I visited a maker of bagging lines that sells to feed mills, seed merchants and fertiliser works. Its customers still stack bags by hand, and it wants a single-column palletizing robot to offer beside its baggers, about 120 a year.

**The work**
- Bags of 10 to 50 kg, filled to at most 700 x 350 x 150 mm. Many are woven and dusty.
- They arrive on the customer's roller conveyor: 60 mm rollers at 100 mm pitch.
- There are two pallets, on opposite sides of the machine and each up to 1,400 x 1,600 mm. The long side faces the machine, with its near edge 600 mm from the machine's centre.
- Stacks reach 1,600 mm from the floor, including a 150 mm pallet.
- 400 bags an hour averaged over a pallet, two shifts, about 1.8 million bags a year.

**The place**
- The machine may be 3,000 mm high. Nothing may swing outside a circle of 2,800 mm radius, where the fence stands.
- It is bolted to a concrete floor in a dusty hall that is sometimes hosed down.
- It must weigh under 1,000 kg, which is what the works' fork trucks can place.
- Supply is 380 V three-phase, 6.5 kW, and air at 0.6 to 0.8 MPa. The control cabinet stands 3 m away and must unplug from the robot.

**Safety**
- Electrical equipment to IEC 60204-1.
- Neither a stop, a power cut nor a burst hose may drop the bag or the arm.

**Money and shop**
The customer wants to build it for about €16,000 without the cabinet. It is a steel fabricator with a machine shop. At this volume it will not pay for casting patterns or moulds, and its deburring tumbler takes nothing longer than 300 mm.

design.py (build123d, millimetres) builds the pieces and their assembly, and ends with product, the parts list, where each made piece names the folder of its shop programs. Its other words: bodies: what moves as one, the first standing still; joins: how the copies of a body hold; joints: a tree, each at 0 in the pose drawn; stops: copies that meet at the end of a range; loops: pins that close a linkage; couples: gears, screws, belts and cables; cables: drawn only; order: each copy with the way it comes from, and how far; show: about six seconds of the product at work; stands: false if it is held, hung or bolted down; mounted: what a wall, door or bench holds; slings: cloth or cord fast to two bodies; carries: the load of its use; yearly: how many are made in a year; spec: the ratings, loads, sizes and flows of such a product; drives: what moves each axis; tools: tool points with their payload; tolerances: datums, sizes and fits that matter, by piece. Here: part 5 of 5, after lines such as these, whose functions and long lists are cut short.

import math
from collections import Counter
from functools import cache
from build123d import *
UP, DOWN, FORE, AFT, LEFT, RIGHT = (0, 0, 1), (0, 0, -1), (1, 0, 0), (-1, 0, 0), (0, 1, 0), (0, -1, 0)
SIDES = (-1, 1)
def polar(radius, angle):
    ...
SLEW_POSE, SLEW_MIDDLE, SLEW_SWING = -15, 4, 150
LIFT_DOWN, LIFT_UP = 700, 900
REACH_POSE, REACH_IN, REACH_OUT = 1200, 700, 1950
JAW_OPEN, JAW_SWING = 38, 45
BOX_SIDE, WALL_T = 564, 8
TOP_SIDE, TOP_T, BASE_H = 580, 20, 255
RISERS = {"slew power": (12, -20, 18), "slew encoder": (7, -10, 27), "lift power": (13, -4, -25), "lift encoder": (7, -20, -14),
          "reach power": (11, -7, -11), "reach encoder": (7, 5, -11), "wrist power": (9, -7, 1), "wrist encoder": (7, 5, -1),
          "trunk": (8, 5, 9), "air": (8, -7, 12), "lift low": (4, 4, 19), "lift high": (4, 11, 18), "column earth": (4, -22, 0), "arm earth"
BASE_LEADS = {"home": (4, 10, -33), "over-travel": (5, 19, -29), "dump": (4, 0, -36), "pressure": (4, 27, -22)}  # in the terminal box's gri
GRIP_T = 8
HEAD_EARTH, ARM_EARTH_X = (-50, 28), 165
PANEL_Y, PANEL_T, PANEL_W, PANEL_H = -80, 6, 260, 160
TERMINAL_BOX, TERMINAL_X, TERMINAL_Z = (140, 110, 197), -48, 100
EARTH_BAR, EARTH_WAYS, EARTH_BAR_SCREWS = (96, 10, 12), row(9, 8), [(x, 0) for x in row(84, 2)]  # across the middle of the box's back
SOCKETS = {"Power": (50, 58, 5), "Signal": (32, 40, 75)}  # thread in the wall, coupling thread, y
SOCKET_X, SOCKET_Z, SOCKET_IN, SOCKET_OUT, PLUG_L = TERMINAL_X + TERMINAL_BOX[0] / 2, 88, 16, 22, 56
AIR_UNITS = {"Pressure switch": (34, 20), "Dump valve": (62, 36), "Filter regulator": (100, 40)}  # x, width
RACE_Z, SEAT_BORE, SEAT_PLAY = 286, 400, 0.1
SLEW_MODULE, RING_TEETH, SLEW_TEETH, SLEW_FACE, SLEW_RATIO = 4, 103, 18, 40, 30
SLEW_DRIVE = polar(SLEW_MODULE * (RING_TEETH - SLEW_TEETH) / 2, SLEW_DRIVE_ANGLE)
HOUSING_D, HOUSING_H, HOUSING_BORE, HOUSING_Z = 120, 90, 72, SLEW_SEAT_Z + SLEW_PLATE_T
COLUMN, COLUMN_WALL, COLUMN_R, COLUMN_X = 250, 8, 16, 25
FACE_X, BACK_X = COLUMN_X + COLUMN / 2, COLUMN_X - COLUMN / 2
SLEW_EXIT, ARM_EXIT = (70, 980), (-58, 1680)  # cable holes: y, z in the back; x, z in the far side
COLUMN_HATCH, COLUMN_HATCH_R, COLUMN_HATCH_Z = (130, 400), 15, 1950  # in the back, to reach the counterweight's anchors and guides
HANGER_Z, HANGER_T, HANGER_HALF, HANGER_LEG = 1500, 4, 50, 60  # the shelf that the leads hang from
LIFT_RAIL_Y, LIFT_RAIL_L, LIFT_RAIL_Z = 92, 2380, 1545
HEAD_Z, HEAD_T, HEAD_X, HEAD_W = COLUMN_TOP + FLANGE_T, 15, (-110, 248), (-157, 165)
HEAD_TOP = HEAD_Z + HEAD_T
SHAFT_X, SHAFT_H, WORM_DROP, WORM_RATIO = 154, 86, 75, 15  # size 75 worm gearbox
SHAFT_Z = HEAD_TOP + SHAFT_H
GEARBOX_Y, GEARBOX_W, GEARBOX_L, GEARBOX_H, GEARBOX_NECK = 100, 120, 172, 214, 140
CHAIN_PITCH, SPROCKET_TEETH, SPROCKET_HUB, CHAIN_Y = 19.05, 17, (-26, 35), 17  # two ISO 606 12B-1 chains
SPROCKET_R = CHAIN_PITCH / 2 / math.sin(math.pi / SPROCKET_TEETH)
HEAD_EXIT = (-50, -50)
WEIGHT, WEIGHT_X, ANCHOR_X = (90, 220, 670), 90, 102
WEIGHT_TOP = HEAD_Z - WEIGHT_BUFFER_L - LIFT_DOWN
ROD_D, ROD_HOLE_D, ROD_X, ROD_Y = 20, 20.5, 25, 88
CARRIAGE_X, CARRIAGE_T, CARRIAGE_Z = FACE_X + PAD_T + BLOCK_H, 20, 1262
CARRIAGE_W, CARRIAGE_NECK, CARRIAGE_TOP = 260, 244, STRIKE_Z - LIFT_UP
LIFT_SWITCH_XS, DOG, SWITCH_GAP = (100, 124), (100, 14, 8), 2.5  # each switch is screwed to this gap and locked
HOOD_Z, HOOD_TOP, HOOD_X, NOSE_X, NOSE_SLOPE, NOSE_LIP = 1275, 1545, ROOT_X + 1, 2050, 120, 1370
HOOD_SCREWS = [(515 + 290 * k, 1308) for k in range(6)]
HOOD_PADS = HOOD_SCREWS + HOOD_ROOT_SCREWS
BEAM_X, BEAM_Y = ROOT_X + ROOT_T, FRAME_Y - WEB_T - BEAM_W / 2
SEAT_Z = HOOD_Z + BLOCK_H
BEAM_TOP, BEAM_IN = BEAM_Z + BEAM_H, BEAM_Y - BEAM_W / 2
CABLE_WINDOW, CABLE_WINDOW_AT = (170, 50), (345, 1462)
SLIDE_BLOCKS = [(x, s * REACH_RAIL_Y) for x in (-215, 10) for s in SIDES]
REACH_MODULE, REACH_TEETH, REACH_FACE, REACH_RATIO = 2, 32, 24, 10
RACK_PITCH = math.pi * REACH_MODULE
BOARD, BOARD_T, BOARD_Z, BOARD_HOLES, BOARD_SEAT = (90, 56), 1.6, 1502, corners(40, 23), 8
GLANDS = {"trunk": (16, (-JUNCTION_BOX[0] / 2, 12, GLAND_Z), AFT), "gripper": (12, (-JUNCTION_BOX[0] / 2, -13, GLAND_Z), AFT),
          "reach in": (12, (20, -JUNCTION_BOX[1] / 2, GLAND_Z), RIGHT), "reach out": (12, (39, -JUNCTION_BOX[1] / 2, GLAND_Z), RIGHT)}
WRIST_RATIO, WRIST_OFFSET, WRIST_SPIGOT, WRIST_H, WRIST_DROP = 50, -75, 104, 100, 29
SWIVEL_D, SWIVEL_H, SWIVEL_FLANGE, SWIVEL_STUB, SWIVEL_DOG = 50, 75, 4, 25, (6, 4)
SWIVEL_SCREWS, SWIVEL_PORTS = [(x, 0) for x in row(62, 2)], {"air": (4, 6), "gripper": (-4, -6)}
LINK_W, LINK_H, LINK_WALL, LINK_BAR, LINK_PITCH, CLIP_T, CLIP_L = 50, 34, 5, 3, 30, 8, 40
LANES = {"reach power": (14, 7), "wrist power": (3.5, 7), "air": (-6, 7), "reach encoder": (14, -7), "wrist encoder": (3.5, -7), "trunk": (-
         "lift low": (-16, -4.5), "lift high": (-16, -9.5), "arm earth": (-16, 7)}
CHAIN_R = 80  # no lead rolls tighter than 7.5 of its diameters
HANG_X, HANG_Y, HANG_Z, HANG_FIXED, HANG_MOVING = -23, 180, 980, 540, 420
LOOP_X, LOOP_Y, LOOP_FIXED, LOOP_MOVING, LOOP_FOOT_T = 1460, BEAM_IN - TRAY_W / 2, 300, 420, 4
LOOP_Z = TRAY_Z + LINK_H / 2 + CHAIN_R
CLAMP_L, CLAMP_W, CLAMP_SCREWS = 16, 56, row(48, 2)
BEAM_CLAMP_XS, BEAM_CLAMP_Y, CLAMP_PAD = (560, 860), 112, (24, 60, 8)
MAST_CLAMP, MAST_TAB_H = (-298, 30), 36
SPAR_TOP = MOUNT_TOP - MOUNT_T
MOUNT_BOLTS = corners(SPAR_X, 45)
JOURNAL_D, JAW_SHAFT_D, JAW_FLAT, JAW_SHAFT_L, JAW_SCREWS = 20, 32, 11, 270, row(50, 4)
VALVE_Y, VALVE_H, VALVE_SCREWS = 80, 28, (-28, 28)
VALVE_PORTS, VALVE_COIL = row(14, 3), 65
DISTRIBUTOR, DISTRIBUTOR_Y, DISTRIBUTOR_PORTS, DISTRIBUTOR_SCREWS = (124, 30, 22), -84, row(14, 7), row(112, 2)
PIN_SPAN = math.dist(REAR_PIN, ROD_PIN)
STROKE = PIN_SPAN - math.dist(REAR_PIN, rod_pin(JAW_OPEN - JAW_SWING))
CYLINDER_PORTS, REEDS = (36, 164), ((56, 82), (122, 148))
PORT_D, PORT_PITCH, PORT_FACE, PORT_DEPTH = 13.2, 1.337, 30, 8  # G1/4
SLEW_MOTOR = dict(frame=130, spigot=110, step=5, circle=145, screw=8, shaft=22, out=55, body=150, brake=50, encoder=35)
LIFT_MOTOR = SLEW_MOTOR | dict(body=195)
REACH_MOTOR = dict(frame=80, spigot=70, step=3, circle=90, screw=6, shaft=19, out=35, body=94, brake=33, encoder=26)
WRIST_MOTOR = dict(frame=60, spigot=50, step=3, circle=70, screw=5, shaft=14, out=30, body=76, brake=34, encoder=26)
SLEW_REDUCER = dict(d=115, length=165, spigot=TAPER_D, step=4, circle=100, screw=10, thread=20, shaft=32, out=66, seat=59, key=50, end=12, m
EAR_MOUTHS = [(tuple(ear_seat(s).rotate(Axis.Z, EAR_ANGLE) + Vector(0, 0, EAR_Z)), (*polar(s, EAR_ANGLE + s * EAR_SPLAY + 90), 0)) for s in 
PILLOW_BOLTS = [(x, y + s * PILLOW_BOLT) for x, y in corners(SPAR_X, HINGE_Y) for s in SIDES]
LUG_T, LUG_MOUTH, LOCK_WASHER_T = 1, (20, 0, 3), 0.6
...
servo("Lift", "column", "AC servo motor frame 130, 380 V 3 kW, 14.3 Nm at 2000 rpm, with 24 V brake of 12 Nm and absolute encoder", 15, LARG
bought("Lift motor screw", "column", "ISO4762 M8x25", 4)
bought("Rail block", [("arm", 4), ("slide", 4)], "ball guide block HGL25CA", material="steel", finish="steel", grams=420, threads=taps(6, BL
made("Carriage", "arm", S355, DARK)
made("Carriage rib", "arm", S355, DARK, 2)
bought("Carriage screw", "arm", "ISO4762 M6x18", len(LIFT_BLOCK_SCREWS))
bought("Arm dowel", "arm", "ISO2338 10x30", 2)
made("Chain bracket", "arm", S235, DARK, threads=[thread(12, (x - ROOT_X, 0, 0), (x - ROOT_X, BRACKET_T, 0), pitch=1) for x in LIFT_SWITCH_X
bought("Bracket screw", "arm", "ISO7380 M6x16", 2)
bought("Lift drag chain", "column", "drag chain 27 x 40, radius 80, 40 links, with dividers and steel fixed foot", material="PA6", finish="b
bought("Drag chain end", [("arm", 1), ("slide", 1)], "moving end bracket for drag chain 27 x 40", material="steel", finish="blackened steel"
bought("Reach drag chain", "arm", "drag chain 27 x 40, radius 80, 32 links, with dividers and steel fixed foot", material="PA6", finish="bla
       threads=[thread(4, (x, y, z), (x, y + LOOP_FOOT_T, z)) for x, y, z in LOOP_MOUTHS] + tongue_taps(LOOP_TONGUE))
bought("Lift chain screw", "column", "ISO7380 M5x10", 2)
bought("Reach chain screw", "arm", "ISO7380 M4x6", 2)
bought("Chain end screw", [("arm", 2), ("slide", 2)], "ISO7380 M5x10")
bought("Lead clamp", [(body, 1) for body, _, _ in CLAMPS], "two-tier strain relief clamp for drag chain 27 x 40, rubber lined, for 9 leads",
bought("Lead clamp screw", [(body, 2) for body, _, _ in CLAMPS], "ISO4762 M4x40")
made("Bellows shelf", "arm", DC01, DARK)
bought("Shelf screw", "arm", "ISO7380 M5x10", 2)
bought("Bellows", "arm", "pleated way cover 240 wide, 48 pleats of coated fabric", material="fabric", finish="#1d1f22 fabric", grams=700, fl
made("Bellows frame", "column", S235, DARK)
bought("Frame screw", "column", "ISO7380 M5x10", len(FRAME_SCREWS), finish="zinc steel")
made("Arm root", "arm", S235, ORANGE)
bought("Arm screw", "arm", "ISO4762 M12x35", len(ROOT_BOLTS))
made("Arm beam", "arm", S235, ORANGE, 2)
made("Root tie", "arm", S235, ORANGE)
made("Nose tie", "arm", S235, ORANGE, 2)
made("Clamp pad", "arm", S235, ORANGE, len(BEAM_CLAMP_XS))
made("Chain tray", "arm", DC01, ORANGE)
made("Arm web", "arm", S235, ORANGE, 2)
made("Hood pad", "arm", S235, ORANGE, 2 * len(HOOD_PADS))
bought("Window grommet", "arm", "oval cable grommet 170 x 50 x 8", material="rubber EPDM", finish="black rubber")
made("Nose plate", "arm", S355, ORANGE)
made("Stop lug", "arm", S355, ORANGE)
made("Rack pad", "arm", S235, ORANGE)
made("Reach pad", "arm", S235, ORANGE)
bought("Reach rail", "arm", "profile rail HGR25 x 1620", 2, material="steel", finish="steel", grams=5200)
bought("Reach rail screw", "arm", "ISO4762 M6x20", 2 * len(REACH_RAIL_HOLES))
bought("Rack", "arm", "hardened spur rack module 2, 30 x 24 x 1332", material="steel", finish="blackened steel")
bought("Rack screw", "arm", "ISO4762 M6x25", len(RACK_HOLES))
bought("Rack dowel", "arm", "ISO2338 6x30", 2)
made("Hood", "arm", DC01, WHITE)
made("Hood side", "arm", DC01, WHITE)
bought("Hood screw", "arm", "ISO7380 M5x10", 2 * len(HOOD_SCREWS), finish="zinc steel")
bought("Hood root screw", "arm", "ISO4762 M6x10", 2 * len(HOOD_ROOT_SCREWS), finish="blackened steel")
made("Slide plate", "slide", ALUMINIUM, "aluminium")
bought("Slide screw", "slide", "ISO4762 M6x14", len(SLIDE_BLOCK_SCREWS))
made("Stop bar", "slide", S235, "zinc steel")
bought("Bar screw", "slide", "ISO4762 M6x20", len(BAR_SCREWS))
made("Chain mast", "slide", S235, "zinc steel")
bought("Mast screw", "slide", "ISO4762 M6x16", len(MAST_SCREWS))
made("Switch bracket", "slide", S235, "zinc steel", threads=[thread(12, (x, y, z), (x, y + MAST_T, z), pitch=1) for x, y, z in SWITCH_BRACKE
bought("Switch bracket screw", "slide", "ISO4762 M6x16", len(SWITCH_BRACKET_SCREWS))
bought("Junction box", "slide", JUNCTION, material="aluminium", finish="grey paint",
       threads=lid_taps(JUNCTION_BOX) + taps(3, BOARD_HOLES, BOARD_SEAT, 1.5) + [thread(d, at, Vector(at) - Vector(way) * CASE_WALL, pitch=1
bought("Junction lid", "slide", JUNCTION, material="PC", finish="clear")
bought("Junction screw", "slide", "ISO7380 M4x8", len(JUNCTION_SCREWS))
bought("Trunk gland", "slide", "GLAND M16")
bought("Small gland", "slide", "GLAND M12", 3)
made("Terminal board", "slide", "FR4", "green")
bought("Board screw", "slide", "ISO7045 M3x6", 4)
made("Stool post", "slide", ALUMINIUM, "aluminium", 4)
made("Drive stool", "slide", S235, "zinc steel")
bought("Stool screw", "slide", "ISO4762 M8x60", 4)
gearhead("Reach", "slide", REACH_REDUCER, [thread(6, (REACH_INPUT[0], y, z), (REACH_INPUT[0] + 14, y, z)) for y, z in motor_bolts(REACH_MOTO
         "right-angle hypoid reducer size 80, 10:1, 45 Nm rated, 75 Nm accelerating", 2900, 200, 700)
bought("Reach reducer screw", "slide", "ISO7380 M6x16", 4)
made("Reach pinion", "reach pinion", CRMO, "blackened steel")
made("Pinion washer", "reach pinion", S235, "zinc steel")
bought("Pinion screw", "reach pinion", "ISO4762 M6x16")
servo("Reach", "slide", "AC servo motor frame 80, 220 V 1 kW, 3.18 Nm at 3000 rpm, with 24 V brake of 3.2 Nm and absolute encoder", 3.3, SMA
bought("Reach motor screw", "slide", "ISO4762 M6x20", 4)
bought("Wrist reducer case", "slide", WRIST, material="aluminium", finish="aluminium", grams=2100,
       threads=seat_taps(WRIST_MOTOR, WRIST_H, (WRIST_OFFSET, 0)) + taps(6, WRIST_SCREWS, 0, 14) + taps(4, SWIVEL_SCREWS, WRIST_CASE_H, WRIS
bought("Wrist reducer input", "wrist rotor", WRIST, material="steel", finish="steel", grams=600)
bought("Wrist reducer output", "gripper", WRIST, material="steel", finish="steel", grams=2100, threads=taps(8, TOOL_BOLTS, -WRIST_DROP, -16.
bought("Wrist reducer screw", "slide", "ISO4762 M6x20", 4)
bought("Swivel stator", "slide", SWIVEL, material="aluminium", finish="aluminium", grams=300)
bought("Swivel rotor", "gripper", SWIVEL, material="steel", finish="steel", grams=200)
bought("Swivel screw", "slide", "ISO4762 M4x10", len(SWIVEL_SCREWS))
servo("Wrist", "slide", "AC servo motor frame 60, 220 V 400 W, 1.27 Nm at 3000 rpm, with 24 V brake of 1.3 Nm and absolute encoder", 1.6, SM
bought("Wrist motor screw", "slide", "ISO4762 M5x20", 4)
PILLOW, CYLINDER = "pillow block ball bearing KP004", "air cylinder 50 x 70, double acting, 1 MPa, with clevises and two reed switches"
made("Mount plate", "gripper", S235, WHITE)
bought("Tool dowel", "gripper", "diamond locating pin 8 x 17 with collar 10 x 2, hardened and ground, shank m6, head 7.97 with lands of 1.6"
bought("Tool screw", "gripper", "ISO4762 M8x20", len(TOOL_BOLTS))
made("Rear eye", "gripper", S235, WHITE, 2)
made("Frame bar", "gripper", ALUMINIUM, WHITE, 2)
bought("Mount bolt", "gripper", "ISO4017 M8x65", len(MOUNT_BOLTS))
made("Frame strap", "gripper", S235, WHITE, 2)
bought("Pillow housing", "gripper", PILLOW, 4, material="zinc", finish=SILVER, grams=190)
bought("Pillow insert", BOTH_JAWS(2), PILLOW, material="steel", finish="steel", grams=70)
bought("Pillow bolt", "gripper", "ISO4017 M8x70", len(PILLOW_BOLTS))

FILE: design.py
bought("Frame washer", "gripper", "ISO7089 M8", len(MOUNT_BOLTS + PILLOW_BOLTS))
bought("Frame nut", "gripper", "ISO7040 M8", len(MOUNT_BOLTS + PILLOW_BOLTS))
made("Jaw shaft", BOTH_JAWS(1), C45, "zinc steel")
made("Jaw comb", BOTH_JAWS(1), S355, WHITE)
made("Jaw eye", BOTH_JAWS(1), S235, WHITE)
bought("Comb screw", BOTH_JAWS(len(JAW_SCREWS)), "ISO7380 M8x25", finish="zinc steel")
bought("Cylinder barrel", [("right barrel", 1), ("left barrel", 1)], CYLINDER, material="aluminium", finish="aluminium", grams=750,
       threads=[thread(PORT_D, (0, -PORT_FACE, CYLINDER_PORTS[1]), (0, PORT_DEPTH - PORT_FACE, CYLINDER_PORTS[1]), pitch=PORT_PITCH)])
bought("Cylinder rod", [("right rod", 1), ("left rod", 1)], CYLINDER, material="steel", finish="chrome", grams=650)
bought("Check valve", [("right barrel", 1), ("left barrel", 1)], "pilot-operated check valve G1/4, 1 MPa, with throttle and release button", material="brass", finish="nickel", grams=70,
       threads=[thread(PORT_D, (0, 0, 0), (0, 0, 1 - PORT_DEPTH), True, PORT_PITCH)])
made("Right crank", "right jaw", S355, WHITE)
made("Left crank", "left jaw", S355, WHITE)
bought("Cross pin", BOTH_JAWS(1), "heavy spring pin ISO 8752 6x36", material="spring steel", finish="blackened steel")
made("Jaw link", "jaw link", S235, WHITE)
bought("Link shim", BOTH_JAWS(1), "shim ring DIN 988 12x18x1", material="steel", finish="steel")
PIN_BODIES = [(f"{side} {part}", 1) for side in ("right", "left") for part in ("barrel", "rod")] + BOTH_JAWS(1)
bought("Eye bush", [("gripper", 1), ("right jaw", 1), ("gripper", 1), ("left jaw", 1), ("jaw link", 2)], "wrapped plain bush 12 x 14 x 10, PTFE lined", material="phosphor bronze", finish="bronze")
made("Cylinder pin", PIN_BODIES, C45, "steel")
bought("Pin clip", PIN_BODIES, "DIN6799 9")
bought("Valve", "gripper", "5/2 air valve G1/4 with two coils, 24 V 3 W, and two exhaust throttles", material="aluminium", finish="aluminium", grams=320)
bought("Valve screw", "gripper", "ISO4762 M4x35", 2)
bought("Distributor", "gripper", "sensor and valve distributor IP67, 24 V, 6 x M8, with its lead's plug", material="PA6", finish="black plastic", grams=130)
bought("Distributor screw", "gripper", "ISO4762 M4x30", 2)


def spot(place, *point):
    return [round(v, 3) for v in (place * Pos(*point)).position]


def way_of(place, way):
    return [round(v, 5) for v in (place * Pos(*way)).position - place.position]


def copies(*names):
    """"Name" stands for all its copies, ("Name", 2, 3) for those numbers."""
    return [c for n in names for c in (COPIES[n] if isinstance(n, str) else [f"{n[0]}-{k}" for k in n[1:]])]


def put(way, travel, *names, frame=ARM):
    return {"put": [c for n in names for c in ([n] if n[0] == "@" else copies(n))], "from": way_of(frame, way), "travel": travel}


def led(path, *names, frame=ARM):
    return {"put": [c for n in names for c in ([n] if n[0] == "@" else copies(n))], "path": [way_of(frame, move) for move in path]}


def first(*names):
    return {"put": copies(*names)}


def group(name, *steps):
    return {"group": name, "steps": list(steps)}


def parts_of(unit):
    return [name for name in PIECES if name.startswith(unit) and not name.endswith("screw")]


WORLD, EARTHING = Location(), ("Earth lug", "Earth lock washer", "Earth screw")
# The numbers of the right and the left row's copies
HOOD_ROWS, PAD_ROWS = ([range(1 + k * len(points), 1 + (k + 1) * len(points)) for k in (0, 1)] for points in (HOOD_SCREWS, HOOD_PADS))


def jaw_steps(k):
    jaw = JAWS[k - 1]
    return [group(f"jaw {k}", first(("Jaw comb", k)), put(DOWN, 60, ("Jaw eye", k), frame=jaw), put(FORE, 20, ("Eye bush", 2 * k), frame=jaw), put(DOWN, 60, ("Jaw shaft", k), frame=jaw),
                  put(UP, 40, ("Comb screw", *range(4 * k - 3, 4 * k + 1)), frame=jaw),
                  *[put((s, 0, 0), 70, ("Pillow housing", n), ("Pillow insert", n), frame=jaw) for s, n in zip(SIDES, (2 * k - 1, 2 * k))],
                  put(AFT, 30, ("Right crank", "Left crank")[k - 1]), put(UP, 50, ("Cross pin", k), frame=jaw)),
            put(DOWN, 120, f"@jaw {k}")]


def clamp_steps(k):
    _, at, side = CLAMPS[k - 1]
    return [put((0, 0, side), 120, ("Lead clamp", k), frame=at), put((0, 0, side), 120, ("Lead clamp screw", 2 * k - 1, 2 * k), frame=at)]


def cylinder_steps(k):
    half = HALVES[k - 1]
    return [group(f"cylinder {k}", first(("Cylinder barrel", k), ("Cylinder rod", k)), put(AFT, 20, ("Check valve", k), frame=half)), put(DOWN, 400, f"@cylinder {k}", frame=half),
            put(FORE, 40, ("Cylinder pin", 2 * k - 1, 2 * k), frame=half), put(DOWN, 20, ("Pin clip", 2 * k - 1, 2 * k), frame=half)]


ORDER = [
    first("Floor plate"), *[put(UP, 250, wall) for wall in (("Base wall", 1), "Service wall", ("Base wall", 2), ("Base wall", 3))],
    put(UP, 250, "Base rib", "Plug panel"), put(UP, 50, "Base top"), put(UP, 50, "Stop post"), put(UP, 100, "Switch plate"),
    put(UP, 60, "Anchor stud"), put(UP, 50, "Anchor washer"), put(UP, 50, "Anchor nut"),
    *[led([(0, 60, 0), (-20, 0, 0), (0, 350, 0)], name, frame=WORLD) for name in AIR_UNITS], put(LEFT, 400, "Air unit screw", frame=WORLD),
    group("terminal box", first("Terminal box"), put(FORE, 30, "Power socket", "Signal socket", frame=WORLD),
          *[led([(-20, 0, 0), (0, 200, 0)], f"{kind} socket nut", frame=WORLD) for kind in SOCKETS], put(UP, 20, "Box grip")),
    *[put(LEFT, 400, name, frame=WORLD) for name in ("@terminal box", "Panel screw", "Earth bar", "Earth bar screw", *[(name, 1) for name in EARTHING], "Terminal lid", ("Lid screw", 1, 2, 3, 4))],
    put(FORE, 30, "Base grommet", frame=WORLD), *[led([(16, 0, 0), (0, 350, 0)], f"{kind} plug", frame=WORLD) for kind in SOCKETS],  # the plugs go in through the hatch
    put(UP, 40, "Cable grip"), put(UP, 150, "Inner ring", "Ring balls", "Outer ring", "Ring seal"), put(UP, 90, "Ring screw"), led([tuple(Vector(HOME_WAY) * 12), (0, 0, 100)], "Home target"),
    put(FORE, 60, ("Proximity switch", 1), frame=POSTS), put(FORE, 70, *parts_of("Over-travel"), frame=POSTS), put(FORE, 50, ("Switch nut", 1, 2), frame=POSTS),

    group("column", first("Foot"), put(UP, 50, "Column"), put(UP, 100, "Gusset", "Stop ear"), put(DOWN, 30, "Stop heel"), put(AFT, 100, "Rear lug"), put(UP, 30, "Top flange"), put(FORE, 30, "Lift pad"), put(LEFT, 20, ("Limit dog", 1, 2)),
          put(FORE, 40, "Lift rail"), put(FORE, 40, "Lift rail screw"), put(UP, 2500, "Guide rod"), put(DOWN, 50, "Rod screw"),
          *[put(way, 30, ("Slew buffer", k + 1)) for k, (_, way) in enumerate(EAR_MOUTHS)], put(AFT, 30, ("Column grommet", 1)), put(LEFT, 30, ("Column grommet", 2)),
          put(UP, 40, "Slew dowel", "Access plug", ("Grease nipple", 1)),
          group("shelf", first("Cable shelf"), put(UP, 20, "Shelf grip")), led([(10, 0, 0), (0, 0, COLUMN_HATCH_Z - HANGER_Z), (-200, 0, 0)], "@shelf"), put(AFT, 30, "Cable shelf screw")),
    put(UP, 200, "@column"), put(UP, 60, "Foot bolt"), put(UP, 30, "Slew cam"), put(UP, 20, "Cam washer"), put(UP, 30, "Cam screw"),
    group("slew drive", first("Pinion housing"), put(AFT, 20, ("Grease nipple", 2)), put(UP, 60, ("Taper inner ring", 2), ("Taper outer ring", 2)),
          group("pinion", first("Slew pinion"), put(UP, 100, ("Taper inner ring", 1), ("Taper outer ring", 1))), put(DOWN, 110, "@pinion"), put(UP, 40, "Pinion nut"),
          put(UP, 80, *parts_of("Slew reducer")), put(DOWN, 100, "Slew plate"), put(DOWN, 140, "Slew reducer screw")),
    led([(0, 0, 110), (-250, 0, 0)], "@slew drive"), led([(0, 0, 10), (-150, 0, 0)], "Slew plate washer"), put(UP, 300, "Slew plate screw"),
    led([(0, 0, 70), (-150, 0, 0)], *parts_of("Slew motor")), put(UP, 40, "Slew motor screw"),
    group("counterweight", first("Counterweight"), *[put(way, 30, (name, k, k + 1)) for way, k in ((UP, 1), (DOWN, 3)) for name in ("Weight guide", "Guide bush")],
          put(UP, 50, ("Guide screw", 1, 2, 3, 4)), put(DOWN, 50, ("Guide screw", 5, 6, 7, 8)),
          put(RIGHT, 20, ("Weight glide", 1, 2)), put(LEFT, 20, ("Weight glide", 3, 4)), put(FORE, 20, ("Weight glide", 5, 6, 7, 8)),
          *[step for k in (1, 2) for step in (group(f"anchor {k}", first(("Chain anchor", k)), put(DOWN, 40, ("Chain anchor nut", k))), put(UP, 40, f"@anchor {k}"))]),
    put(UP, 1500, "@counterweight"), put(UP, 1550, ("Rail block", 1, 3)), put(UP, 1100, ("Rail block", 2, 4)),
    group("carriage", first("Carriage"), put(AFT, 20, "Carriage rib"),
          *[step for k in (1, 2) for step in (group(f"tensioner {k}", first(("Chain tensioner", k)), put(DOWN, 70, ("Tensioner nut", k))), put(UP, 60, f"@tensioner {k}"))],
          led([(0, 0, -27), (40, 0, 0)], ("Tensioner nut", 3, 4)), led([(0, 0, -18), (40, 0, 0)], ("Tensioner nut", 5, 6))),
    put(FORE, 80, "@carriage"), put(FORE, 40, "Carriage screw"), put(FORE, 50, "Arm dowel"),

    group("head", first("Head plate"), put(UP, 50, *parts_of("Lift gearbox")), put(DOWN, 50, "Gearbox bolt"),
          group("shaft", first("Sprocket shaft"), put(FORE, 20, "Sprocket key", "Gearbox key"), put(RIGHT, 90, "Sprocket"), put(RIGHT, 40, "Shaft spacer")), put(RIGHT, 230, "@shaft"),
          put(LEFT, 20, "End washer"), put(LEFT, 40, "End screw"), put(RIGHT, 30, "Bearing inner ring", "Bearing outer ring"), put(RIGHT, 40, "Bearing cheek"), put(DOWN, 50, "Cheek screw"),
          *[put(UP, 20, (name, 2)) for name in EARTHING], put(AFT, 80, *parts_of("Lift motor")), put(AFT, 40, "Lift motor screw"), put(DOWN, 30, ("Buffer", 1, 2), "Weight buffer"), put(UP, 30, "Head grommet")),
    put(UP, 30, "Head dowel"), put(UP, 100, "@head"), led([(0, 0, -60), (0, -80, 0)], ("Head bolt", 1, 3)), led([(0, 0, -60), (0, 80, 0)], ("Head bolt", 2), "Head screw"), put(UP, 30, "Head nut"),
    put(UP, 170, "Sprocket guard"), put(FORE, 20, ("Guard screw", 1, 2)), put(AFT, 20, ("Guard screw", 3, 4)),
    put(AFT, 20, "Column cover"), put(AFT, 20, "Hatch screw"),  # once the roller chains are pinned to the counterweight through the hatch
    put(LEFT, 40, "Lift drag chain"), put(LEFT, 30, "Lift chain screw"), *clamp_steps(1),
    group("bracket", first("Chain bracket"), put(AFT, 20, ("Drag chain end", 1)), put(FORE, 20, ("Chain end screw", 1, 2)), put(LEFT, 30, ("Proximity switch", 2, 3)), put(LEFT, 50, ("Switch nut", 3, 4))),
    led([(0, 0, 60), (0, 100, 0)], "@bracket"), put(LEFT, 30, "Bracket screw"), *[put(LEFT, 20, (name, 3)) for name in EARTHING], *clamp_steps(2),

    group("arm", first("Arm root"), put(FORE, 30, "Arm beam"), put(DOWN, 40, "Root tie"), put(FORE, 100, "Nose tie"), put(FORE, 30, "Nose plate"), put(UP, 20, "Clamp pad"),
          put(DOWN, 30, "Rack pad", "Reach pad"), put(RIGHT, 30, "Stop lug", "Chain tray"), put(LEFT, 30, ("Limit dog", 3, 4)),
          put(RIGHT, 30, ("Arm web", 1)), put(LEFT, 30, ("Arm web", 2)), put(RIGHT, 20, ("Hood pad", *PAD_ROWS[0])), put(LEFT, 20, ("Hood pad", *PAD_ROWS[1])), put(LEFT, 20, "Window grommet"),
          put(DOWN, 60, "Reach rail", "Rack"), put(DOWN, 60, "Reach rail screw"), put(DOWN, 60, "Rack dowel"), put(DOWN, 60, "Rack screw"),
          *[led([(300 - REACH_POSE - x, 0, 0), (0, 0, -80)], ("Rail block", k, k + 1)) for k, x in ((7, SLIDE_BLOCKS[2][0]), (5, SLIDE_BLOCKS[0][0]))],
          put(UP, 220, "Reach drag chain"), put(DOWN, 80, "Reach chain screw"), *clamp_steps(3), *clamp_steps(4), *clamp_steps(5),
          group("slide", first("Slide plate"), put(UP, 30, "Stop bar"), put(DOWN, 30, "Bar screw"), put(AFT, 20, ("Buffer", 3)), put(FORE, 40, ("Buffer", 4)),
                put(UP, 60, *parts_of("Wrist reducer")), put(DOWN, 30, "Wrist reducer screw"), put(UP, 40, *parts_of("Swivel")), put(UP, 90, "Swivel screw")),
          put(DOWN, 150, "@slide"), put(DOWN, 30, "Slide screw"),
          group("mast", first("Chain mast"), put(DOWN, 30, ("Drag chain end", 2)), put(UP, 20, ("Chain end screw", 3, 4))), led([(0, 0, 35), (0, -60, 0), (0, 0, 260)], "@mast"), put(DOWN, 30, "Mast screw"), *clamp_steps(6),
          group("reach switches", first("Switch bracket"), put(LEFT, 50, ("Proximity switch", 4, 5)), put(LEFT, 40, ("Switch nut", 5, 6))), put(UP, 280, "@reach switches"), put(DOWN, 30, "Switch bracket screw"),
          put(UP, 280, "Stool post"),
          group("reach drive", first(*parts_of("Reach reducer")), put(DOWN, 60, "Drive stool"), put(DOWN, 30, "Reach reducer screw"), put(DOWN, 50, "Reach pinion"), put(DOWN, 20, "Pinion washer"), put(DOWN, 30, "Pinion screw"),
                put(AFT, 60, *parts_of("Reach motor")), put(AFT, 170, "Reach motor screw")),
          put(UP, 280, "@reach drive"), put(DOWN, 80, "Stool screw"), put(UP, 200, *parts_of("Wrist motor")), put(UP, 160, "Wrist motor screw"),
          group("junction box", first("Junction box"), put(RIGHT, 40, "Terminal board"), put(RIGHT, 40, "Board screw"), put(AFT, 20, "Trunk gland", ("Small gland", 1)), put(DOWN, 20, ("Small gland", 2, 3))),
          put(UP, 120, "@junction box"), put(RIGHT, 60, "Junction screw"), put(RIGHT, 20, "Junction lid"), put(RIGHT, 30, ("Lid screw", 5, 6, 7, 8))),
    put(FORE, 100, "@arm"), *[led([(50, 0, 0), (0, 0, z)], ("Arm screw", *screws)) for z, screws in ((-100, (1, 5)), (150, (2, 6)), (100, (3, 4, 7, 8)))],

    group("gripper", first("Mount plate"), put(DOWN, 30, "Rear eye"), put(FORE, 20, ("Eye bush", 1)), put(AFT, 20, ("Eye bush", 3)), put(UP, 20, "Tool dowel"),
          put(DOWN, 30, "Frame bar"), put(UP, 75, "Mount bolt"), put(DOWN, 25, ("Frame washer", 1, 2, 3, 4)), put(DOWN, 25, ("Frame nut", 1, 2, 3, 4)),
          put(UP, 20, "Frame strap"), *jaw_steps(1), *jaw_steps(2), put(UP, 80, "Pillow bolt"), put(DOWN, 20, ("Frame washer", *range(5, 13))), put(DOWN, 20, ("Frame nut", *range(5, 13))),
          group("link", first("Jaw link"), put(AFT, 20, ("Eye bush", 5, 6))), put(AFT, 30, "Link shim"), put(AFT, 30, "@link"), put(AFT, 40, ("Cylinder pin", 5, 6)), put(DOWN, 20, ("Pin clip", 5, 6)),
          put(DOWN, 30, "Valve", "Distributor"), put(DOWN, 50, "Valve screw", "Distributor screw")),
    put(DOWN, 60, "@gripper"), put(DOWN, 40, "Tool screw"), *cylinder_steps(1), *cylinder_steps(2),

    put(FORE, 60, "Bellows shelf"), put(FORE, 40, "Shelf screw"), put(DOWN, 30, "Bellows frame"), put(DOWN, 30, "Frame screw"), put(FORE, 60, "Bellows"),
    group("hood", first("Hood"), put(LEFT, 20, "Hood side")), led([(230, 0, 0), (0, 0, 300)], "@hood"), put(RIGHT, 20, ("Hood screw", *HOOD_ROWS[0])), put(LEFT, 20, ("Hood screw", *HOOD_ROWS[1])),
    put(RIGHT, 20, ("Hood root screw", 1, 2)), put(LEFT, 20, ("Hood root screw", 3, 4)),
    put(LEFT, 30, "Service cover", frame=WORLD), put(LEFT, 30, "Cover screw", frame=WORLD),
]


def joined(how, one, *others):
    return [[a, b, how] for a in copies(one) for b in copies(*others)]


def paired(how, one, other):
    return [[a, b, how] for a, b in zip(copies(one), copies(other))]


WALLS = copies(("Base wall", 1), "Service wall", ("Base wall", 2, 3))
JOINS = [
    # MAG fillet welds with a leg of 0.7 of the thinner wall (6 round the column's foot, 8.5 on its lugs), on the arm's webs from the inside.
    # At the arm's root the beams have a leg of 6, and of 3.5 on the outer side, where the bead lies in the web's bevel. The webs are then welded through from both
    # sides, with a fillet over the inner run that is carried round both ends; beside the beam, from the outside only.
    # The ear's three plates are ground flush at the buffers' seats; the hood's seam is TIG welded
    *joined("weld", "Floor plate", "Base wall", "Service wall", "Base rib", "Plug panel"), *joined("weld", "Base top", "Base wall", "Service wall", "Stop post", "Switch plate"),
    *[[wall, WALLS[k - 1], "weld"] for k, wall in enumerate(WALLS)], *[[rib, WALLS[k // 2], "weld"] for k, rib in enumerate(copies("Base rib"))], *joined("weld", "Switch plate", "Stop post"),
    *joined("weld", "Column", "Foot", "Gusset", "Rear lug", "Top flange", "Lift pad", ("Limit dog", 1, 2)), *joined("weld", "Foot", "Gusset", "Rear lug", "Stop ear", "Stop heel"),
    *joined("weld", "Carriage", "Carriage rib"), *joined("weld", "Arm root", "Arm beam", "Arm web"), *joined("weld", "Nose plate", "Arm beam", "Nose tie"), *joined("weld", "Arm beam", "Root tie", "Nose tie"),
    *joined("weld", ("Arm beam", 1), ("Arm web", 1), "Rack pad", ("Limit dog", 3, 4)), *joined("weld", ("Arm beam", 2), ("Arm web", 2), "Reach pad", "Stop lug", "Chain tray", "Clamp pad"),
    *joined("weld", ("Arm web", 1), ("Hood pad", *PAD_ROWS[0])), *joined("weld", ("Arm web", 2), ("Hood pad", *PAD_ROWS[1])), *joined("weld", "Hood", "Hood side"), *joined("weld", "Mount plate", "Rear eye"), *paired("weld", "Jaw comb", "Jaw eye"),
    *joined("press", "Top flange", "Head dowel"), *joined("press", "Carriage", "Arm dowel"), *joined("press", "Rack pad", "Rack dowel"), *joined("press", "Mount plate", "Tool dowel"), *joined("press", "Foot", "Slew dowel"),
    *joined("press", "Sprocket shaft", "Bearing inner ring"), *paired("press", "Rear eye", ("Eye bush", 1, 3)), *paired("press", "Jaw eye", ("Eye bush", 2, 4)),
    *joined("press", "Slew pinion", ("Taper inner ring", 1)), *paired("press", "Weight guide", "Guide bush"), *joined("press", "Jaw link", ("Eye bush", 5, 6)),
    *paired("press", "Jaw shaft", "Cross pin"), *joined("press", "Right crank", ("Cross pin", 1)), *joined("press", "Left crank", ("Cross pin", 2)),
    *joined("snap", "Terminal box", "Box grip"), *joined("snap", "Cable shelf", "Shelf grip"), *joined("snap", "Foot", "Access plug"),
    *joined("snap", "Base top", "Cable grip"), *joined("snap", "Column", "Column grommet"), *joined("snap", "Head plate", "Head grommet"),
    *joined("snap", ("Base wall", 1), "Base grommet"), *joined("snap", ("Arm web", 2), "Window grommet"),
    *joined("glue", "Bellows", "Bellows shelf", "Bellows frame"),  # its end pleats are bonded to both, and it comes off with them
]


def hinge(name, on, moves, place, axis=UP, **more):
    return {"name": name, "type": "hinge", "on": on, "moves": moves, "at": spot(place, 0, 0, 0), "axis": way_of(place, axis), **more}


def slider(name, on, moves, place, axis, travel):
    return {"name": name, "type": "slide", "on": on, "moves": moves, "at": spot(place, 0, 0, 0), "axis": way_of(place, axis), "range": travel}


def spinning(name, on, place):
    return hinge(name, on, name, place)


def geared(follows, drive, ratio, one, other, **more):
    return {"follows": follows, "drive": drive, "ratio": ratio, "between": copies(one, other), **more}


JAW_SIDES = ("right", "left")

JOINTS = [
    hinge("slew", "base", "column", Pos(0, 0, RACE_Z), range=[SLEW_MIDDLE + s * SLEW_SWING - SLEW_POSE for s in SIDES]),
    slider("lift", "column", "arm", ARM * Pos(CARRIAGE_X, 0, LIFT_RAIL_Z), UP, [-LIFT_DOWN, LIFT_UP]),
    slider("reach", "arm", "slide", SLIDE * Pos(0, 0, SEAT_Z), FORE, [REACH_IN - REACH_POSE, REACH_OUT - REACH_POSE]),
    hinge("wrist", "slide", "gripper", SLIDE * Pos(0, 0, HOOD_Z), range=[-180, 180]),
    *[hinge(f"{side} jaw", "gripper", f"{side} jaw", jaw, FORE, range=[0, JAW_SWING]) for side, jaw in zip(JAW_SIDES, JAWS)],
    *[hinge(f"{side} barrel", "gripper", f"{side} barrel", at, LEFT, range=[-15, 15]) for side, at in zip(JAW_SIDES, CYLINDERS)],
    *[slider(f"{side} rod", f"{side} barrel", f"{side} rod", at * Pos(0, 0, BORE_END), UP, [-STROKE, 0]) for side, at in zip(JAW_SIDES, CYLINDERS)],
    hinge("jaw link", "right jaw", "jaw link", TIE_PINS[0], range=[-5, JAW_SWING + 5]),
    slider("weight", "column", "weight", ARM * Pos(ROD_X, ROD_Y, WEIGHT_TOP), UP, [-LIFT_UP, LIFT_DOWN]),
    spinning("slew pinion", "column", SLEW_AT), spinning("slew rotor", "column", SLEW_MOTOR_AT),
    spinning("sprocket", "column", SHAFT_AT), spinning("lift rotor", "column", LIFT_MOTOR_AT),
    spinning("reach pinion", "slide", REACH_AT), spinning("reach rotor", "slide", REACH_MOTOR_AT), spinning("wrist rotor", "slide", WRIST_MOTOR_AT),
]
COUPLES = [
    geared("slew pinion", "slew", -RING_TEETH / SLEW_TEETH, "Slew pinion", "Inner ring"),
    geared("slew rotor", "slew pinion", SLEW_RATIO, "Slew reducer input", "Slew reducer output", unit=True),
    {"follows": "sprocket", "drive": "lift", "ratio": -360 / (SPROCKET_TEETH * CHAIN_PITCH), "cable": True},
    {"follows": "weight", "drive": "lift", "ratio": -1, "cable": True},
    geared("lift rotor", "sprocket", WORM_RATIO, "Lift gearbox worm", "Lift gearbox wheel", unit=True),
    geared("reach pinion", "reach", -360 / (REACH_TEETH * RACK_PITCH), "Reach pinion", "Rack"),
    geared("reach rotor", "reach pinion", REACH_RATIO, "Reach reducer input", "Reach reducer output", unit=True),
    geared("wrist rotor", "wrist", -WRIST_RATIO, "Wrist reducer input", "Wrist reducer output", unit=True),
]


def drive(joint, rated, peak, speed):
    return {"joint": joint, "by": copies(f"{joint.title()} motor stator", f"{joint.title()} motor rotor"), "rated": rated, "peak": peak, "speed": speed, "brake": True}


DRIVES = [
    drive("slew", 1400, 2600, 70),  # 9.55 Nm x 172 x 0.9; the drive holds the peak to 455 Nm at the reducer, and its quick stop to 550 Nm
    # 14.3 Nm x 15 x 0.85 on a pitch radius of 52. The drive holds the peak to 227 Nm at the worm wheel, and the brake gives 212 Nm there. The loaded arm rests
    # on it with 87 Nm, and the working ramps of 2.5 m/s2 take 136 Nm, a service factor of 1.7
    drive("lift", 3300, 4400, 600),
    drive("reach", 900, 2200, 1000),  # 3.18 Nm x 10 x 0.93 on a pitch radius of 32
    drive("wrist", 50, 120, 180),  # 1.27 Nm x 50 x 0.9
    # 990 N pull at 0.6 MPa, on a lever of 70 mm or more. One valve works both cylinders, and the jaw link keeps them in step
    *[{"joint": f"{side} jaw", "by": copies(("Cylinder barrel", k + 1), ("Cylinder rod", k + 1)), "rated": 60, "peak": 80, "speed": 110, "brake": False} for k, side in enumerate(JAW_SIDES)],
]


# ---------------------------------------------------------------- cables

def along(body, frame, *stops):
    return [[body, spot(frame, *point), way_of(frame, tuple(Vector(way).normalized()))] for point, way in stops]


def cable(d, stops, finish="black rubber"):
    return {"d": d, "finish": finish, "through": stops}


def through_grip(body, frame, x, y):
    return along(body, frame, ((x, y, -GRIP_T), UP), ((x, y, 0), UP))


def from_socket(kind, y, z):
    return along("base", WORLD, ((SOCKET_X - SOCKET_IN, SOCKETS[kind][2] + y, SOCKET_Z + z), AFT))


def from_box(name, start):
    """Up through the terminal box's grip."""
    return start + through_grip("base", BOX_GRIP_AT, *(RISERS | BASE_LEADS)[name][1:])


def on_earth_bar(way, side):
    """Out of one of its terminals, upward (1) or downward (-1)."""
    return along("base", EARTH_BAR_AT, ((EARTH_WAYS[way], -side * EARTH_BAR[1] / 2, EARTH_BAR[2] / 2), (0, -side, 0)))


def up_the_column(name):
    """Between the base's grip and the shelf's a lead hangs free in a slack bow, 1.2 m long: the slew twists it by 130 degrees a metre at most."""
    _, x, y = RISERS[name]
    return (through_grip("base", ARM * Pos(0, 0, BASE_H), x, y) + along("base", ARM, ((x - 1, y, BASE_H + 20), (-0.1, 0, 1)))
            + along("column", SHELF_GRIP_AT, ((x - 1, y, -30), (0.1, 0, 1))) + through_grip("column", SHELF_GRIP_AT, x, y))


def riser(name, start, onward, **more):
    return cable(RISERS[name][0], from_box(name, start) + up_the_column(name) + onward, **more)


def motor_lead(axis, onward):
    return riser(f"{axis} power", from_socket("Power", *MOTOR_POLES[axis]), onward)


def earth_core(axis, way, side):
    """It leaves its motor's lead where the sheath is stripped, and goes to a terminal of its own."""
    y, z = MOTOR_POLES[axis]
    start = (SOCKET_X - SOCKET_IN - 8, SOCKETS["Power"][2] + y - 3, SOCKET_Z + z)
    over = (TERMINAL_X + EARTH_WAYS[way], PANEL_Y + 24, TERMINAL_Z + side * 21)
    return cable(3, along("base", WORLD, (start, (-1, -1, 0)), (over, RIGHT)) + back(on_earth_bar(way, side)), EARTH)


def bond(name, way, onward):
    return riser(name, on_earth_bar(way, 1) + along("base", WORLD, ((TERMINAL_X + EARTH_WAYS[way], PANEL_Y + 27, TERMINAL_Z + 23), LEFT)), onward, finish=EARTH)


def into_plug(body, place, motor, encoder):
    return along(body, place, (motor_plug(motor, encoder), AFT))


def to_slew_motor(encoder, aside):
    """Over the shelf's edge, down again and out through the column's back."""
    y, z = SLEW_EXIT[0] + aside, SLEW_EXIT[1]
    _, _, plug = motor_plug(SLEW_MOTOR, encoder)
    bow = SLEW_DRIVE[1] + 0.8 * SLEW_MOTOR["frame"] + 55 - aside
    return (along("column", ARM, ((aside - 44, 60, HANGER_Z + 44), (-0.1, 1, 0)), ((aside - 48, 100, HANGER_Z), DOWN), ((-36, y, z + 54), DOWN), ((BACK_X + 10, y, z), AFT), ((BACK_X - 10, y, z), AFT),
                  ((SLEW_DRIVE[0] + aside, y + 48, z), LEFT), ((SLEW_DRIVE[0] + aside, bow, HOUSING_Z + HOUSING_H + SLEW_REDUCER["length"] + plug + 58), DOWN)) + into_plug("column", SLEW_MOTOR_AT, SLEW_MOTOR, encoder))


def to_lift_motor(encoder, aside):
    x, y = HEAD_EXIT[0] + aside, HEAD_EXIT[1]
    plug = SHAFT_X - GEARBOX_NECK - motor_plug(LIFT_MOTOR, encoder)[2]
    return (along("column", ARM, ((x, y, HANGER_Z + 250), UP), ((x, y, HEAD_Z - 20), UP), ((x, y, HEAD_TOP + 10), UP), ((plug + 50, y - 10, SHAFT_Z + WORM_DROP - 20), (-1, 0, 0.6)))
            + into_plug("column", LIFT_MOTOR_AT, LIFT_MOTOR, encoder))


def clamped(k, name):
    body, at, _ = CLAMPS[k - 1]
    return along(body, at, *[((s * CLAMP_L / 2, *LANES[name]), AFT) for s in (1, -1)])


def to_carriage(name, hole):
    """Out through the column's far side and round the hanging drag chain, from clamp to clamp."""
    lane, layer = LANES[name]
    x, z, y, r = ARM_EXIT[0] + hole[0], ARM_EXIT[1] + hole[1], HANG_Y + lane, CHAIN_R + layer
    return (along("column", ARM, ((x, COLUMN / 2 - 12, z), LEFT), ((x, COLUMN / 2 + 3, z), LEFT), ((x - 18, y, z - 54), (-0.45, 0, -1))) + clamped(1, name)
            + along("column", ARM, ((HANG_X - r, y, HANG_Z), DOWN), ((HANG_X, y, HANG_Z - r), FORE))
            + along("arm", ARM, ((HANG_X + r, y, HANG_Z), UP), ((HANG_X + r, y, HANG_Z + HANG_MOVING), UP)) + clamped(2, name))


def to_slide(name):
    """In through the hood's side, along the beam's top, down into the tray and round the lying drag chain, from clamp to clamp."""
    lane, layer = LANES[name]
    y, r, z, top = LOOP_Y + lane, CHAIN_R + layer, CABLE_WINDOW_AT[1] - layer, BEAM_TOP + CLAMP_PAD[2] + LINK_H / 2 - layer
    return (along("arm", ARM, ((BEAM_X + 20, HANG_Y + 8 + lane, z), FORE), ((BEAM_X + 200, BEAM_CLAMP_Y + lane, z), FORE)) + clamped(3, name) + clamped(4, name)
            + along("arm", ARM, ((BEAM_CLAMP_XS[1] + 120, y, top), FORE)) + clamped(5, name) + along("arm", ARM, ((LOOP_X, y, LOOP_Z - r), FORE), ((LOOP_X + r, y, LOOP_Z), UP))
            + along("slide", ARM, ((LOOP_X, y, LOOP_Z + r), AFT), ((LOOP_X - LOOP_MOVING, y, LOOP_Z + r), AFT), ((REACH_POSE + MAST_CLAMP[0] + 33, y + 6, LOOP_Z + r), AFT)) + clamped(6, name))


def to_arm(name, hole):
    return to_carriage(name, hole) + to_slide(name)


def on_slide(*stops):
    return along("slide", SLIDE, *stops)


def on_gripper(*stops):
    return along("gripper", SLIDE, *stops)


HEADERS = {"trunk": -22, "gripper": 1, "reach in": 17, "reach out": 29}  # plugs on the terminal board, along its x
HEADER_Y, HEADER_H = 12, 10


def through_gland(name):
    return along("slide", GLANDS_AT[name], ((0, 0, 25), DOWN), ((0, 0, -GLAND_THREAD), DOWN))


def to_header(name):
    """Over the board, and down into its plug."""
    _, (x, y, _), _ = GLANDS[name]
    way = Vector(HEADERS[name] - x, HEADER_Y - y).normalized()
    top = BOARD_SEAT + BOARD_T + HEADER_H
    return along("slide", JUNCTION_AT, (tuple(Vector(HEADERS[name], HEADER_Y, top + 12) - way * 12), way), ((HEADERS[name], HEADER_Y, top), DOWN))


def back(stops):
    return [[body, at, [-v for v in way]] for body, at, way in reversed(stops)]


def into_swivel(name):
    return along("slide", SWIVEL_AT, ((*SWIVEL_PORTS[name], SWIVEL_H + 45), DOWN), ((*SWIVEL_PORTS[name], SWIVEL_H), DOWN))


def from_swivel(name):
    """Down through the wrist's bore; it turns with the gripper, and is never twisted."""
    return along("gripper", SWIVEL_AT, ((*SWIVEL_PORTS[name], -SWIVEL_STUB), DOWN)) + on_gripper(((*SWIVEL_PORTS[name], SPAR_TOP - 20), DOWN))


def valve_port(x):
    return x, VALVE_Y, SPAR_TOP - VALVE_H - 16


def to_distributor(port):
    return on_gripper(((DISTRIBUTOR_PORTS[port], DISTRIBUTOR_Y, SPAR_TOP - DISTRIBUTOR[2] - DISTRIBUTOR_PLUG), UP))


def hose_to_cap(k):
    return cable(6, on_gripper((valve_port(VALVE_PORTS[0]), DOWN)) + along(f"{JAW_SIDES[k]} barrel", CYLINDERS[k], ((0, -64, CYLINDER_PORTS[0]), LEFT), ((0, -40, CYLINDER_PORTS[0]), LEFT)), BLUE)


def hose_to_check_valve(k):
    over = (((12, 50, 1160), RIGHT), ((22, -85, 1186), RIGHT)) if k == 0 else (((4, 100, 1170), LEFT),)
    return cable(6, on_gripper((valve_port(VALVE_PORTS[2]), DOWN), *over) + along(f"{JAW_SIDES[k]} barrel", CHECKS[k], (CHECK_INLET, FORE)), BLUE)


def pilot_tube(k):
    body = f"{JAW_SIDES[k]} barrel"
    return cable(4, along(body, CYLINDERS[k], (PILOT_TEE, FORE), ((28, -42, 62), UP)) + along(body, CHECKS[k], (CHECK_PILOT, LEFT)), BLUE)


def lift_chain(y):
    def over(body, angle):
        u, v = polar(SPROCKET_R, angle)
        return along(body, ARM, ((SHAFT_X + u, y, SHAFT_Z + v), (-v, 0, u)))

    return cable(12, along("arm", ARM, ((SHAFT_X + SPROCKET_R, y, CARRIAGE_TOP + TENSIONER_EYE), UP)) + over("column", 0) + over("column", 45) + over("sprocket", 90) + over("column", 135)
                 + over("column", 180) + along("weight", ARM, ((ANCHOR_X, y, WEIGHT_TOP + ANCHOR_EYE), DOWN)), "blackened steel")


def to_lug(body, k):
    return along(body, EARTH_LUGS[k], (LUG_MOUTH, AFT))


def through_wall(y, z):
    return along("base", WORLD, ((BOX_SIDE / 2 - 20, y, z), FORE), ((BOX_SIDE / 2 + 10, y, z), FORE))


def cabinet_lead(d, start, y, z, **more):
    """Its cabinet end has bare cores or a plain cut, and is fed out through the grommet."""
    return cable(d, start + through_wall(y, z) + along("base", WORLD, ((520, 2 * y + 20, d / 2), (1, 0.3, 0)), ((680, 2 * y + 80, d / 2), (1, 0.4, 0))), **more)


def base_lead(name, pin, onward):
    return cable(BASE_LEADS[name][0], from_box(name, from_socket("Signal", *pin)) + onward)


BLUE, EARTH = "#2a62c8 plastic", "#9db82a plastic"
MOTOR_POLES, EARTH_POLE = {"slew": (12, 8), "lift": (-12, -8), "reach": (2, -13), "wrist": (-8, 8)}, (-18, 2)
# The cabinet, 3 m away, takes 380 V, three phases, 6.5 kW. It holds a 16 A breaker, the controller, a 24 V 10 A supply and the four servo drives,
# which trip on overload.
# The robot works inside a fence. The cabinet's two-channel safety relay takes the stop buttons, the gate and the two contacts of the slew's over-travel switch. At once it cuts
# both coils of the jaw valve and the dump valve's, and has the drives ramp down; 0.5 s later it removes their torque and drops all four brakes (stop category 1).
# The slew's quick stop begins within 10 ms, and ends 8.9 degrees past the switch at the most.
# The brakes are spring-applied, so they also stop every axis when the mains fail.
# Power lead and socket: phases on the 40 A poles, brakes on the 16 A poles
#     slew drive 380 V, 6 A, 18 A peak, with brake output 24 V 0.9 A, 4 x 1.5 + 2 x 0.75 mm2
#     lift drive 380 V, 9 A, held to 12 A peak, with brake output 24 V 1 A, 4 x 2.5 + 2 x 0.75 mm2
#     reach drive 220 V, 6 A, 18 A peak, with brake output 24 V 0.5 A, 4 x 1.5 + 2 x 0.5 mm2
#     wrist drive 220 V, 2.8 A, 9 A peak, with brake output 24 V 0.3 A, 4 x 0.75 + 2 x 0.34 mm2
#     earth, one core of 4 mm2 to the earth bar, which gives each conductor a terminal: the four motors' earth cores, and a bond of 4 mm2 to a lug on each of
#     base, column and carriage; the slide is earthed through its motors' cores
# Signal lead and socket, 49 poles in use:
#     four encoders, 5 V 0.2 A from their drives, 3 screened pairs each
#     the lift's two limit switches, the slew's home switch and the pressure switch, 24 V, to the controller's inputs; the dump valve's coil, 24 V 3 W
#     the over-travel switch, 4 x 0.34 mm2, a pair to each channel of the safety relay
#     trunk to the terminal board, 8 x 0.34 mm2: 24 V 0.5 A, two reach limits, and on through the swivel's six rings to the gripper's distributor:
#     jaws open and jaws shut (two reed switches in series each), two valve coils of 3 W
# Air: 0.6 to 0.8 MPa, through filter regulator, dump valve and pressure switch and one hose through the swivel to the jaw valve, from there to both ends of both cylinders,
# and out through the valve's throttles. The check valve in each rod end opens only while the cap end is under pressure: at a stop, a burst hose or
# a loss of air the jaws are left without drive and keep their bag, until the release buttons are pressed. Under 0.5 MPa the controller starts no pick.
CABLES = [
    motor_lead("slew", to_slew_motor(False, -6)),
    riser("slew encoder", from_socket("Signal", 8, 8), to_slew_motor(True, 8)),
    motor_lead("lift", to_lift_motor(False, 7)),
    riser("lift encoder", from_socket("Signal", -8, -8), to_lift_motor(True, -7)),
    motor_lead("reach", to_arm("reach power", (-6, 11)) + on_slide(((-338, -18, 1524), (-1, -0.5, 0))) + into_plug("slide", REACH_MOTOR_AT, REACH_MOTOR, False)),
    riser("reach encoder", from_socket("Signal", 0, 8), to_arm("reach encoder", (5, 11)) + on_slide(((-340, -2, 1502), (-1, 0, 0.1)), ((-406, -16, 1517), (-1, -0.5, 0)))
          + into_plug("slide", REACH_MOTOR_AT, REACH_MOTOR, True)),
    motor_lead("wrist", to_arm("wrist power", (-6, 0.5)) + on_slide(((-306, -42, 1506), (0, -1, -0.3)), ((-262, -84, 1482), (1, 0, -0.3)), ((-115, -88, 1439), FORE))
               + into_plug("slide", WRIST_MOTOR_AT, WRIST_MOTOR, False)),
    riser("wrist encoder", from_socket("Signal", -8, 0), to_arm("wrist encoder", (5, 2)) + on_slide(((-297, -28, 1498), RIGHT), ((-262, -62, 1498), FORE), ((-106, -79, 1498), FORE))
          + into_plug("slide", WRIST_MOTOR_AT, WRIST_MOTOR, True)),
    riser("trunk", from_socket("Signal", 0, 0), to_arm("trunk", (5, -7)) + on_slide(((-286, 4, 1505), (1, -1.2, 0.8))) + through_gland("trunk")),
    cable(RISERS["air"][0], along("base", AIR_AT["Pressure switch"], (AIR_OUTLET, UP)) + up_the_column("air") + to_arm("air", (-6, -8.5))
          + on_slide(((-293, -8, 1520), (0.1, -1, 0.3)), ((-258, -38, 1532), FORE), ((-120, -34, 1532), FORE), ((-50, -6, 1528), (1, 0.3, -0.2))) + into_swivel("air"), BLUE),
    cable(RISERS["air"][0], from_swivel("air") + on_gripper(((2, 43, 1160), LEFT), (valve_port(VALVE_PORTS[1]), UP)), BLUE),
    *[riser(name, from_socket("Signal", 8, 4 * s - 4), to_carriage(name, (6.5 + 2.5 * s, -13.5 + 0.5 * s))
            + along("arm", ARM, ((172 + 3 * s, 168, 1440), DOWN), ((x + 20, 200 + 3 * s, 1406), (-1, 0.6, -0.5)), ((x + 4, 204, 1382), (-0.4, -0.7, -1))) + along("arm", at, ((0, 0, SWITCH_L), DOWN)))
      for name, s, x, at in zip(("lift low", "lift high"), SIDES, LIFT_SWITCH_XS, LIFT_SWITCHES)],  # lift limit switches
    cable(4, from_socket("Power", *EARTH_POLE) + along("base", WORLD, ((-22, -32, 86), (0, -1, -0.4)), ((-17, -58, 79), RIGHT)) + back(on_earth_bar(7, -1)), EARTH),
    *[earth_core(axis, way, side) for axis, way, side in (("slew", 4, 1), ("lift", 3, -1), ("reach", 2, -1), ("wrist", 6, 1))],
    cable(4, on_earth_bar(5, -1) + to_lug("base", 0), EARTH),
    bond("column earth", 0, along("column", ARM, ((HEAD_EXIT[0], HEAD_EXIT[1] + 13, HANGER_Z + 250), UP), ((HEAD_EXIT[0], HEAD_EXIT[1] + 13, HEAD_TOP + 4), UP),
                                  ((HEAD_EXIT[0], HEAD_EXIT[1] + 26, HEAD_TOP + 16), LEFT)) + to_lug("column", 1)),
    bond("arm earth", 1, to_carriage("arm earth", (-3, -15.5)) + along("arm", ARM, ((ARM_EARTH_X - 3, 159, 1434), (0.1, -0.3, -1))) + to_lug("arm", 2)),
    *[cable(4, along("slide", at, ((0, 0, SWITCH_L), UP)) + through_gland(name) + to_header(name)) for name, at in zip(("reach in", "reach out"), REACH_SWITCHES)],  # reach limit switches
    cable(6, back(through_gland("gripper")) + on_slide(((-284, -27, 1489), RIGHT), ((-262, -49, 1495), FORE), ((-130, -44, 1520), FORE), ((-45, -20, 1515), (1, 0.3, -0.4)))
          + into_swivel("gripper")),
    cable(6, from_swivel("gripper") + on_gripper(((-2, -45, 1168), RIGHT)) + to_distributor(3)),
    *[cable(3, through_gland(name)[1:] + to_header(name)) for name in ("trunk", "gripper")],  # their cores, inside the junction box
    *[cable(4, on_gripper((valve_port(s * VALVE_COIL), DOWN), ((s * 36, 62, 1178), (-s, -1, 0)), ((s * 26, -60, 1178), RIGHT)) + to_distributor(3 + 2 * s)) for s in SIDES],  # valve coils
    *[cable(3, along(f"{side} barrel", at, ((0, -30, z), (0, 0, s)), ((0, -48, z + 17 * s), RIGHT)) + to_distributor(port))
      for side, at, ports in zip(JAW_SIDES, CYLINDERS, ((4, 6), (2, 0))) for (z, s), port in zip(((REEDS[0][1], 1), (REEDS[1][0], -1)), ports)],  # reed switches
    *[hose(k) for k in (0, 1) for hose in (hose_to_cap, hose_to_check_valve, pilot_tube)],
    *[base_lead(name, (8 * k - 4, -12), along("base", WORLD, ((10, -38, 196 - 8 * k), FORE), ((130, -24, 175 - 8 * k), (1, 0, -0.3))) + through_wall(4 * k - 20, 134 + 7 * k)
                + along("base", WORLD, ((310, -60, 140 + 7 * k), (0, -1, 0.4)), ((306, -205, 250 + 7 * k), (0, -0.6, 1))) + along("base", at, ((0, 0, length), DOWN)))
      for k, (name, at, length) in enumerate((("home", HOME_SWITCH, SWITCH_L), ("over-travel", OVERRUN_SWITCH, OVERRUN_L)))],
    *[base_lead(name, (12 * s, 4), along("base", WORLD, ((5, -55 - 5 * s, 212 + 5 * s), (1, -0.3, 0))) + along("base", AIR_AT[unit], (AIR_LEAD, DOWN)))
      for name, unit, s in (("pressure", "Pressure switch", -1), ("dump", "Dump valve", 1))],
    *[cabinet_lead(d, along("base", SOCKETS_AT[kind], ((0, 0, SOCKET_OUT + PLUG_L), UP)), y, z) for kind, d, y, z in (("Power", 22, -8, 116), ("Signal", 18, 13, 122))],
    cabinet_lead(10, along("base", AIR_AT["Filter regulator"], (AIR_INLET, FORE)), 8, 143),
    *[lift_chain(s * CHAIN_Y) for s in SIDES],
]

JAWS_AT = lambda angle: {f"{side} jaw": angle for side in JAW_SIDES}

product = {
    "name": "Single-column bag palletizing robot",
    "yearly": 120,
    "pieces": PIECES,
    "bodies": BODIES,
    "joins": JOINS,
    "joints": JOINTS,
    "loops": [{"between": [f"{side} rod", f"{side} jaw"], "at": spot(at, 0, 0, PIN_SPAN), "axis": way_of(at, LEFT)} for side, at in zip(JAW_SIDES, CYLINDERS)]
    + [{"between": ["jaw link", "left jaw"], "at": spot(TIE_PINS[1], 0, 0, 0), "axis": way_of(TIE_PINS[1], UP)}],
    "couples": COUPLES,
    "drives": DRIVES,
    "stops": [{"joint": "lift", "at": LIFT_UP, "between": ["Carriage-1", "Buffer-1"]}, {"joint": "weight", "at": LIFT_DOWN, "between": ["Counterweight-1", "Weight buffer-1"]},
              {"joint": "reach", "at": REACH_IN - REACH_POSE, "between": ["Buffer-3", "Stop lug-1"]}, {"joint": "reach", "at": REACH_OUT - REACH_POSE, "between": ["Buffer-4", "Nose plate-1"]}],
    "slings": [["Bellows-1", "column", "arm"]],
    "tools": [{"on": "Mount plate-1", "at": spot(SLIDE, 0, 0, 950), "payload_kg": 50}],
    "carries": [{"on": copies("Jaw comb"), "newtons": 490}],
    "cables": CABLES,
    "order": ORDER,
    "tolerances": {"together": [["Top flange", "Head plate"], ["Carriage", "Arm root"]]},
    "show": [
        {"move": {"lift": -320}, "seconds": 0.9},
        {"move": JAWS_AT(JAW_SWING), "seconds": 0.4},
        {"move": {"lift": 0}, "seconds": 0.9},
        {"move": {"slew": -90, "lift": 220, "reach": 500, "wrist": 90}, "seconds": 2},
        {"move": {"lift": -100}, "seconds": 0.9},
        {"move": JAWS_AT(0), "seconds": 0.4},
        {"move": {"lift": 0, "slew": 0, "reach": 0, "wrist": 0}, "seconds": 2},
    ],
    "stands": False,
    "mounted": copies("Floor plate", "Anchor stud"),
    "spec": {"grams": 850000, "size": [None, None, 3000], "volts": 380, "watts": 6500},
}
